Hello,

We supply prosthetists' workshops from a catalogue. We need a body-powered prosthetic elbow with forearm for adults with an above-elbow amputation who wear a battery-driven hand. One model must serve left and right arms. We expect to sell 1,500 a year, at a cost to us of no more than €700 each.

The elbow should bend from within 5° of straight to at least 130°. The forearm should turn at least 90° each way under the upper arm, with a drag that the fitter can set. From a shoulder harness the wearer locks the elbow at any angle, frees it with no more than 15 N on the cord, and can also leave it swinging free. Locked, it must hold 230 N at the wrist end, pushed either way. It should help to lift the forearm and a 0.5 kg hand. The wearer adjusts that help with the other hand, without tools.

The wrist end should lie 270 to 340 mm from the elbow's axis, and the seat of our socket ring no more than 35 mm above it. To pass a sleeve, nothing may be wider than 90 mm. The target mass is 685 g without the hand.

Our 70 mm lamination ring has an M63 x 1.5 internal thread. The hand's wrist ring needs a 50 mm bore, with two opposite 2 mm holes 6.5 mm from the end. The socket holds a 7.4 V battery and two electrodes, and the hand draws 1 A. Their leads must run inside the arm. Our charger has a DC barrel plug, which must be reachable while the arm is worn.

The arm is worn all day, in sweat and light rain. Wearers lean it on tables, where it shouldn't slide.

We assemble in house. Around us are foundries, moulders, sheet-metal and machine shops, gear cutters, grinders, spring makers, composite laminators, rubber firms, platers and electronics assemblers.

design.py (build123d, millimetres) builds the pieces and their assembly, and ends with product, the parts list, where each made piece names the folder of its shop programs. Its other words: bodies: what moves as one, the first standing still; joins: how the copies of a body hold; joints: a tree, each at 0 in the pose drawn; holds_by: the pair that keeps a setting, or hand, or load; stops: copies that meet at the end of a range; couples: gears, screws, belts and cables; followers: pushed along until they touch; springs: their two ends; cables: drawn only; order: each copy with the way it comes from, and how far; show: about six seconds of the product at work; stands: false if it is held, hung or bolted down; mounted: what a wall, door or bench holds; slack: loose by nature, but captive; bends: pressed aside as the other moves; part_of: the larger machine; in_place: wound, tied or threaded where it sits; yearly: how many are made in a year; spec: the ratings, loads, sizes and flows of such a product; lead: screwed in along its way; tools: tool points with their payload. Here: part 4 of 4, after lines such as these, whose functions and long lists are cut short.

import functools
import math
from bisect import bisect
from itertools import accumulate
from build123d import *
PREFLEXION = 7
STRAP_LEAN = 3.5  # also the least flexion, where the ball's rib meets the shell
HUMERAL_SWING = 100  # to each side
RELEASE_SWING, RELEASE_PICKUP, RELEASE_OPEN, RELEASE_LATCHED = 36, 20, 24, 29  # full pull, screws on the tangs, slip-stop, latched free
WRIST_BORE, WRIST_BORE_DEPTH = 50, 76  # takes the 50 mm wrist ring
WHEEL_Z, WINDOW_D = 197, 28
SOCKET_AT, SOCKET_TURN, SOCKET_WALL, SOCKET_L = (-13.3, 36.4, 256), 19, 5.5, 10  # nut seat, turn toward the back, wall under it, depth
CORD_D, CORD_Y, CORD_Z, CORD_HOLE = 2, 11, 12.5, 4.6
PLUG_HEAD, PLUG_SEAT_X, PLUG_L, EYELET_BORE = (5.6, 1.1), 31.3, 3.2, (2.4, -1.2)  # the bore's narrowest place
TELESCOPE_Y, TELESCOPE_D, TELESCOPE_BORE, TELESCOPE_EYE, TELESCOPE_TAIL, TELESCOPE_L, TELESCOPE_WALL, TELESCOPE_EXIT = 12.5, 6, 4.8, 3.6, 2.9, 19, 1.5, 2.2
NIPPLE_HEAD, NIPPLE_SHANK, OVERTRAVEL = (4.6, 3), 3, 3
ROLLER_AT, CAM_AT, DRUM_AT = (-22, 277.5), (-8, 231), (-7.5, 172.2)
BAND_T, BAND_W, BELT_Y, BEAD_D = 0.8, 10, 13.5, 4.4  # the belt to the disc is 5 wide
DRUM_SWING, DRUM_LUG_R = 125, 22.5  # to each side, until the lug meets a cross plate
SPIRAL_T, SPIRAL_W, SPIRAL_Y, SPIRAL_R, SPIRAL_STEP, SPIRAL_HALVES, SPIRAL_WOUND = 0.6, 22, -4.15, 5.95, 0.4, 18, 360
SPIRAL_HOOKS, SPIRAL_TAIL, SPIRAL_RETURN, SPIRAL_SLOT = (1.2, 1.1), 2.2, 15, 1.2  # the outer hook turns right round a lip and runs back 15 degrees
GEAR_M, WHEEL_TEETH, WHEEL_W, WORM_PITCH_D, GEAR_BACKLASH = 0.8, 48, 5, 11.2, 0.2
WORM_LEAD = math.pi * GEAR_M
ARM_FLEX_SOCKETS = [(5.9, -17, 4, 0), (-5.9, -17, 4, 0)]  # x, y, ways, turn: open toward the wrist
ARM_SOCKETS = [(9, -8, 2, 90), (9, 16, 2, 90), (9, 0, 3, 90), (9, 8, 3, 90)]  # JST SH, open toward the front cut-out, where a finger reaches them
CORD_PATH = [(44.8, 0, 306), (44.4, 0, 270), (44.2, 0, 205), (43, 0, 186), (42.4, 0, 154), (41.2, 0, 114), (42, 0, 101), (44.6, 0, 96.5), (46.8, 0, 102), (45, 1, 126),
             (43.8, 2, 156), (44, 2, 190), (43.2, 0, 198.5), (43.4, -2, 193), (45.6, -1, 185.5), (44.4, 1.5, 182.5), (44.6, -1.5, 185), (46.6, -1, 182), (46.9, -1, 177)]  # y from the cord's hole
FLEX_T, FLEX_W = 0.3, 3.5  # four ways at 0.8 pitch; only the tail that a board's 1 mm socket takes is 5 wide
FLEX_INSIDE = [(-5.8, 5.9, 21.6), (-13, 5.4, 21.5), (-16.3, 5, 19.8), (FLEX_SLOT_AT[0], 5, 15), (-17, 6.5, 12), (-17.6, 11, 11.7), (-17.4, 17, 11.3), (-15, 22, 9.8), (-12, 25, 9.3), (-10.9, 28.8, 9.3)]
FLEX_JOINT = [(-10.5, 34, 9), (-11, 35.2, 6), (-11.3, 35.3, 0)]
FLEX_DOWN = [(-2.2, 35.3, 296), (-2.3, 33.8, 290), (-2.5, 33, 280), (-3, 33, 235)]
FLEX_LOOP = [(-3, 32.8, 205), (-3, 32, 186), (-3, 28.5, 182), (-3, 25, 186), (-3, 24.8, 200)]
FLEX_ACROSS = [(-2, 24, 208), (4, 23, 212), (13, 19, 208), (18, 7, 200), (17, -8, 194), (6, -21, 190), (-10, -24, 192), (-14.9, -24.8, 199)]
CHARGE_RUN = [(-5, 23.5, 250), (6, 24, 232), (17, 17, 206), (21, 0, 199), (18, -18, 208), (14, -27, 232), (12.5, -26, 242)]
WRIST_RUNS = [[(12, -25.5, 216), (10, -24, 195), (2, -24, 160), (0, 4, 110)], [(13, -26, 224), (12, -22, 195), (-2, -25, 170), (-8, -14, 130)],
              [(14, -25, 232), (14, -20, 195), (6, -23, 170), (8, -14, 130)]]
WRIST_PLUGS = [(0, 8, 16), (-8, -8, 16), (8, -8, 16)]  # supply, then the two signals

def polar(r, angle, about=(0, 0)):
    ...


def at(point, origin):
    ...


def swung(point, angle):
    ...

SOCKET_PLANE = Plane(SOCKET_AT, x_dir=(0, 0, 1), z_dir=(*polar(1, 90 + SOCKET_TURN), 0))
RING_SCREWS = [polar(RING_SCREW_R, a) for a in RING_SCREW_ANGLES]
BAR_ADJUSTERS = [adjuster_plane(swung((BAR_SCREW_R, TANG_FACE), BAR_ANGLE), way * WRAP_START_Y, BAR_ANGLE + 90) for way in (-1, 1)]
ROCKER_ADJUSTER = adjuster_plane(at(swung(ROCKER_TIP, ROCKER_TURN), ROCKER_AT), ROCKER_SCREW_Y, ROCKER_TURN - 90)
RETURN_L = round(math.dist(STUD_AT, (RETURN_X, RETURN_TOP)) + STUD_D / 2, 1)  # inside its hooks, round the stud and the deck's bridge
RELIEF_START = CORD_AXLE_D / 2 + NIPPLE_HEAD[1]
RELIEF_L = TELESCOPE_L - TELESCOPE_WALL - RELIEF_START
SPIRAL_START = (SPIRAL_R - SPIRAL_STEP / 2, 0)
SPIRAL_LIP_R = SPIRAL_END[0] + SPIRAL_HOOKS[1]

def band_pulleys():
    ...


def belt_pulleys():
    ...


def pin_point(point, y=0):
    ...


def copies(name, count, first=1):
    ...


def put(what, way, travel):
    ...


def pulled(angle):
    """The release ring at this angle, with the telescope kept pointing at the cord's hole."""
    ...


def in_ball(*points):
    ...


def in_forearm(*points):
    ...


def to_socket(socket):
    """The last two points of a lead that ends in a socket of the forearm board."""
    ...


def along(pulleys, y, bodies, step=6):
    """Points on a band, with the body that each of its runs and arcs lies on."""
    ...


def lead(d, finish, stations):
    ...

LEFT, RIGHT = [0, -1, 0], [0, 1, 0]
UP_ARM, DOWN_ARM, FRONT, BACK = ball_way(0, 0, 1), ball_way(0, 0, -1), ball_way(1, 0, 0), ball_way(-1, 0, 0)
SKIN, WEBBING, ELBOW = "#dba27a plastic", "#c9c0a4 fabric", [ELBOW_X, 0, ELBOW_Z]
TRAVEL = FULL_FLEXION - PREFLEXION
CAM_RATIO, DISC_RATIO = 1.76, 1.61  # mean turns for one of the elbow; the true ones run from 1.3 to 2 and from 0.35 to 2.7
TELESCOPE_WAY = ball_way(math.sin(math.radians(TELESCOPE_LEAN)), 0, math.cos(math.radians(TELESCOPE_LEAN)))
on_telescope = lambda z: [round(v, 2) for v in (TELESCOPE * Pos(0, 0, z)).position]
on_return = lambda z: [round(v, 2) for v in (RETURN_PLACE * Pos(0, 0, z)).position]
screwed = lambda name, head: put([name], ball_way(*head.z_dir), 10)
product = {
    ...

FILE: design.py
    "stops": [
        *[{"joint": "humeral rotation", "at": way * HUMERAL_SWING, "between": ["Retaining ring-1", "Threaded collar-1"]} for way in (-1, 1)],
        {"joint": "elbow", "at": STRAP_LEAN - PREFLEXION, "between": ["Forearm shell-1", "Ball housing-1"]},
        {"joint": "elbow", "at": TRAVEL, "between": ["Cartridge casing-1", "Ball housing-1"]},
        *[{"joint": "release", "at": end, "between": ["Release ring-1", "Ball housing-1"]} for end in (0, RELEASE_SWING)],
        *[{"joint": "finger wheel", "at": way * DRUM_SWING * WHEEL_TEETH, "between": ["Spring drum-1", "Cartridge casing-1"]} for way in (-1, 1)],
        {"joint": "overtravel", "at": 0, "between": ["Cord nipple-1", "Cord axle-1"]},
        {"joint": "overtravel", "at": OVERTRAVEL, "between": ["Cord nipple-1", "Telescope sleeve-1"]},
    ],
    "couples": [
        {"follows": "cam", "drive": "elbow", "ratio": CAM_RATIO, "cable": True},
        {"follows": "disc", "drive": "cam", "ratio": DISC_RATIO / CAM_RATIO, "cable": True},
        {"follows": "drum", "drive": "finger wheel", "ratio": 1 / WHEEL_TEETH, "between": ["Worm wheel-1", "Worm-1"]},
    ],
    "followers": [
        {"joint": "shoe", "between": ["Shoe plate-1", "Friction eccentric-1"], "toward": -1},
        {"joint": "rocker", "between": ["Rocker-1", "Release ring-1"], "toward": -1},
    ],
    # The leaf's tab runs round the heart cam and holds the ring at RELEASE_LATCHED; the tangs turn with ring and rocker as their coils unwind
    "bends": [["Latch leaf-1", "Release ring-1"], ["Wrap spring right-1", "Release ring-1"], ["Wrap spring left-1", "Release ring-1"],
              ["Wrap spring right-1", "Adjuster screw-1"], ["Wrap spring left-1", "Adjuster screw-2"], ["Flexion spring-1", "Adjuster screw-3"]],
    "springs": [
        {"copy": "Return spring-1", "from": ["ball", on_return(RETURN_L)], "to": ["release ring", on_return(0)]},
        {"copy": "Relief spring-1", "from": ["telescope", on_telescope(RELIEF_START + RELIEF_L)], "to": ["nipple", on_telescope(RELIEF_START)]},
        {"copy": "Spiral spring-1", "from": ["drum", pin_point(polar(SPIRAL_LIP_R + SPIRAL_HOOKS[1], SPIRAL_RETURN, DRUM_AT), SPIRAL_Y)],
         "to": ["disc", pin_point(at((SPIRAL_START[0] - SPIRAL_HOOKS[0] - SPIRAL_TAIL, SPIRAL_HOOKS[0]), DRUM_AT), SPIRAL_Y)]},
    ],
    # Supply: the socket's battery, 7.4 V and 1 A, plugs in at the plug board, passes its 1.1 A resetting fuse and runs through both flex circuits, 0.5 A each,
    # to the forearm board, on to the supply plug at the wrist and to the charging socket. The two electrodes plug in beside it and run through one flex
    # circuit each to the signal plugs. Both flex circuits have the same pin-out (battery, electrode supply, signal, ground), so swapping them harms nothing.
    # There is no motor, sensor or stop button; the lock is mechanical.
    "cables": [
        lead(CORD_D, "#e4e2d4 fabric", [("nipple", on_telescope(RELIEF_START)), ("telescope", on_telescope(TELESCOPE_L + 1)),
                                        *in_ball((PLUG_SEAT_X - 5, -CORD_Y, CORD_Z - 1.6), (PLUG_SEAT_X - 1.3, -CORD_Y, CORD_Z), (PLUG_SEAT_X + 2.5, -CORD_Y, CORD_Z - 1)),
                                        *[("ball", [x, -CORD_Y + y, z]) for x, y, z in CORD_PATH]]),
        *[lead(FLEX_T, "#8a3f14 plastic", in_ball(*[(x, way * y, z) for x, y, z in FLEX_INSIDE])) for way in (-1, 1)],
        *[lead(FLEX_T, "#8a3f14 plastic", [*in_ball(*[(x, way * y, z) for x, y, z in FLEX_JOINT]), *in_forearm(*[(x, way * y, z) for x, y, z in FLEX_DOWN + FLEX_LOOP], *run, *to_socket(socket))])
          for way, run, socket in zip((-1, 1), ([], FLEX_ACROSS), ARM_FLEX_SOCKETS)],
        lead(BAND_T, WEBBING, along(band_pulleys(), 0, [None] * 5 + ["ball", "forearm", "forearm", "forearm", "cam", None, "cam", "cam"])),
        lead(BAND_T, WEBBING, along(belt_pulleys(), BELT_Y, ["cam", "cam", None, "cam", "forearm", "disc", None, "disc", "disc"])),
        lead(1.6, "red plastic", in_forearm(list((SOCKET_PLANE.location * Pos(0, 0, -SOCKET_L - 3)).position), *CHARGE_RUN, *to_socket(ARM_SOCKETS[1]))),
        *[lead(1.6, colour, in_forearm(*to_socket(ARM_SOCKETS[k])[::-1], *run, (x, y, z + 30), (x, y, z)))
          for k, colour, run, (x, y, z) in zip((0, 2, 3), ("red plastic", "grey plastic", "blue plastic"), WRIST_RUNS, WRIST_PLUGS)],
    ],
    "order": [
        {"group": "telescope", "steps": [{"put": ["Telescope sleeve-1"]}, put(["Relief spring-1"], [-v for v in TELESCOPE_WAY], 25), put(["Cord nipple-1"], [-v for v in TELESCOPE_WAY], 25)]},
        {"group": "lock", "steps": [
            {"put": ["Axle-1"]}, put(["Axle bush-1"], LEFT, 15), put(["Axle bush-2"], RIGHT, 15), put(["Flexion spring-1"], LEFT, 32),
            {"group": "ring", "steps": [{"put": ["Release ring-1"]}, screwed("Adjuster screw-1", BAR_ADJUSTERS[0]), screwed("Adjuster screw-2", BAR_ADJUSTERS[1]),
                                        put(["Cord axle-1"], LEFT, 30), put(["@telescope"], LEFT, 15), put(["Cord clip-1"], FRONT, 8)]},
            {"group": "rocker", "steps": [{"put": ["Rocker-1"]}, screwed("Adjuster screw-3", ROCKER_ADJUSTER)]},
            put(["@ring"], RIGHT, 45), put(["Lock plate-1"], RIGHT, 28), put(["@rocker"], LEFT, 32), put(["Rocker pin-1"], LEFT, 25),
            put(["Wrap spring right-1"], LEFT, 20), put(["Wrap spring left-1"], RIGHT, 20)]},
        {"group": "shoe", "steps": [{"put": ["Shoe plate-1"]}, put(["Friction shoe-1"], UP_ARM, 5)]},
        # The adjusters are set once the return spring is in: the rocker's from below, the bar's through the deck's slots, before the retaining ring covers them.
        # The bar's stand in line with their slots when the release ring is turned 7 degrees.
        {"group": "ball", "steps": [
            {"put": ["Ball housing-1"]}, put(copies("Ring nut", len(RING_SCREWS)), DOWN_ARM, 30), put(["Friction eccentric-1"], BACK, 20),
            put(["Cord plug-1", "Cord eyelet-1"], FRONT, 8), put(["Latch leaf-1"], DOWN_ARM, 30), put(["Small screw-1"], DOWN_ARM, 30),
            put(["@lock"], DOWN_ARM, 50), put(["Toothed hub-1"], LEFT, 30), put(["Toothed hub-2"], RIGHT, 30), put(["Return spring-1"], BACK, 4),
            put(["@shoe"], UP_ARM, 15), put(["Plug board-1"], UP_ARM, 10), put(["Plug housing-1"], UP_ARM, 10), put(["Threaded collar-1"], UP_ARM, 15), put(["Retaining ring-1"], UP_ARM, 15),
            put(copies("Ring screw", len(RING_SCREWS)), UP_ARM, 25),
            put(["Joint connector-1"], LEFT, 10), put(["Joint connector-2"], RIGHT, 10), put(["Ball cap-1"], DOWN_ARM, 40), put(["Cap screw-1"], DOWN_ARM, 35)]},
        {"group": "spring unit", "steps": [
            {"put": ["Spring drum-1"]}, put(["Worm wheel-1"], RIGHT, 12), put(["Spiral spring-1"], RIGHT, 25), put(["Drum lid-1"], RIGHT, 8), put(["Driven disc-1"], RIGHT, 25)]},
        # Band and belt are hooked into the cam before it goes in. With the cam pinned, the disc is wound by its slot and the belt hooked into it, clear of the casing.
        # The worm is pressed into the inner bearing against a tube that reaches through the empty outer seat. A flat punch then presses on both rings of the
        # outer bearing, and on the finger wheel, against an anvil at the worm's end.
        {"group": "cartridge", "steps": [
            {"put": ["Cartridge casing-1"]}, put(copies("Insert M3", 2), [-1, 0, 0], 15),
            put(["Bearing inner ring-2", "Bearing outer ring-2"], [1, 0, 0], 30), put(["@spring unit"], [1, 0, 0], 45),
            put(["Twin cam-1", "Roller-1"], [1, 0, 0], 45), put(copies("Cartridge pin", 3), RIGHT, 45),
            {**put(["Worm-1"], [1, 0, 0], 40), "lead": WORM_LEAD, "at": [0, 0, WHEEL_Z]},
            put(["Bearing inner ring-1", "Bearing outer ring-1"], [-1, 0, 0], 12), put(["Finger wheel-1"], [-1, 0, 0], 10),
            put(["Forearm board-1"], LEFT, 10), put(copies("Small screw", 2, 2), LEFT, 12)]},
        {"put": ["Forearm shell-1"]}, put(["Side strap-1"], RIGHT, 10), put(["Side strap-2"], LEFT, 10),  # the straps come moulded into the shell
        {"put": ["Charging socket-1", "Socket core-1"], "path": [[-12 * v for v in SOCKET_PLANE.z_dir], [60, 0, 0]]}, put(["Socket nut-1"], list(SOCKET_PLANE.z_dir), 10),
        {"put": ["@cartridge"], "path": [[7, 0, 0], [12, 0, 175]]}, put(copies("Screw M3", 2, 2), [-1, 0, 0], 15),
        put([*copies("Signal plug", 2), "Supply plug-1"], [0, 0, -1], 20),
        put(["@ball"], [*swung((0, 1), -STRAP_LEAN)[:1], 0, *swung((0, 1), -STRAP_LEAN)[1:]], 60), put(["Pivot shaft-1"], LEFT, 80),
        put(["Pivot washer-1"], LEFT, 5), put(["Pivot screw-1"], LEFT, 15), put(["Pivot washer-2"], RIGHT, 5), put(["Pivot screw-2"], RIGHT, 15),
        put(["Strap cover-1"], LEFT, 10), put(["Strap cover-2"], RIGHT, 10),
        {"put": ["Ball band-1"], "in_place": "threaded"}, put(["Band clamp-1"], FRONT, 10), put(["Screw M3-1"], FRONT, 12), put(["Pad-1"], [-1, 0, 0], 30),
    ],
    "show": [
        {"move": pulled(RELEASE_SWING), "seconds": 0.4},
        {"move": pulled(RELEASE_LATCHED), "seconds": 0.2},
        {"move": {"elbow": 120}, "seconds": 1.4},
        {"move": {"elbow": 83}, "seconds": 0.5},
        {"move": pulled(RELEASE_SWING), "seconds": 0.2},
        {"move": pulled(0), "seconds": 0.3},
        {"move": {"humeral rotation": -55}, "seconds": 0.7},
        {"move": {"humeral rotation": 55}, "seconds": 1.1},
        {"move": {"humeral rotation": 0, "finger wheel": 360}, "seconds": 0.7},
        {"move": pulled(RELEASE_OPEN), "seconds": 0.2},
        {"move": {"elbow": 0}, "seconds": 1.1},
        {"move": pulled(0), "seconds": 0.2},
    ],
    # Body-powered: the wearer's harness moves it, so there are no drives.
    "tools": [{"on": "Forearm shell-1", "at": [0, 0, 0], "payload_kg": 23}],  # 230 N with the lock shut
    "spec": {"grams": 685, "volts": 7.4, "mates": [["Threaded collar-1", "M63x1.5"]],
             "loads": [{"on": "Forearm shell-1", "newtons": 230, "way": [way, 0, 0], "at": [-way * WRIST_BORE / 2, 0, 0]} for way in (-1, 1)]},
    "part_of": "above-elbow prosthesis",
    "stands": False,
    "mounted": ["Threaded collar-1"],
}
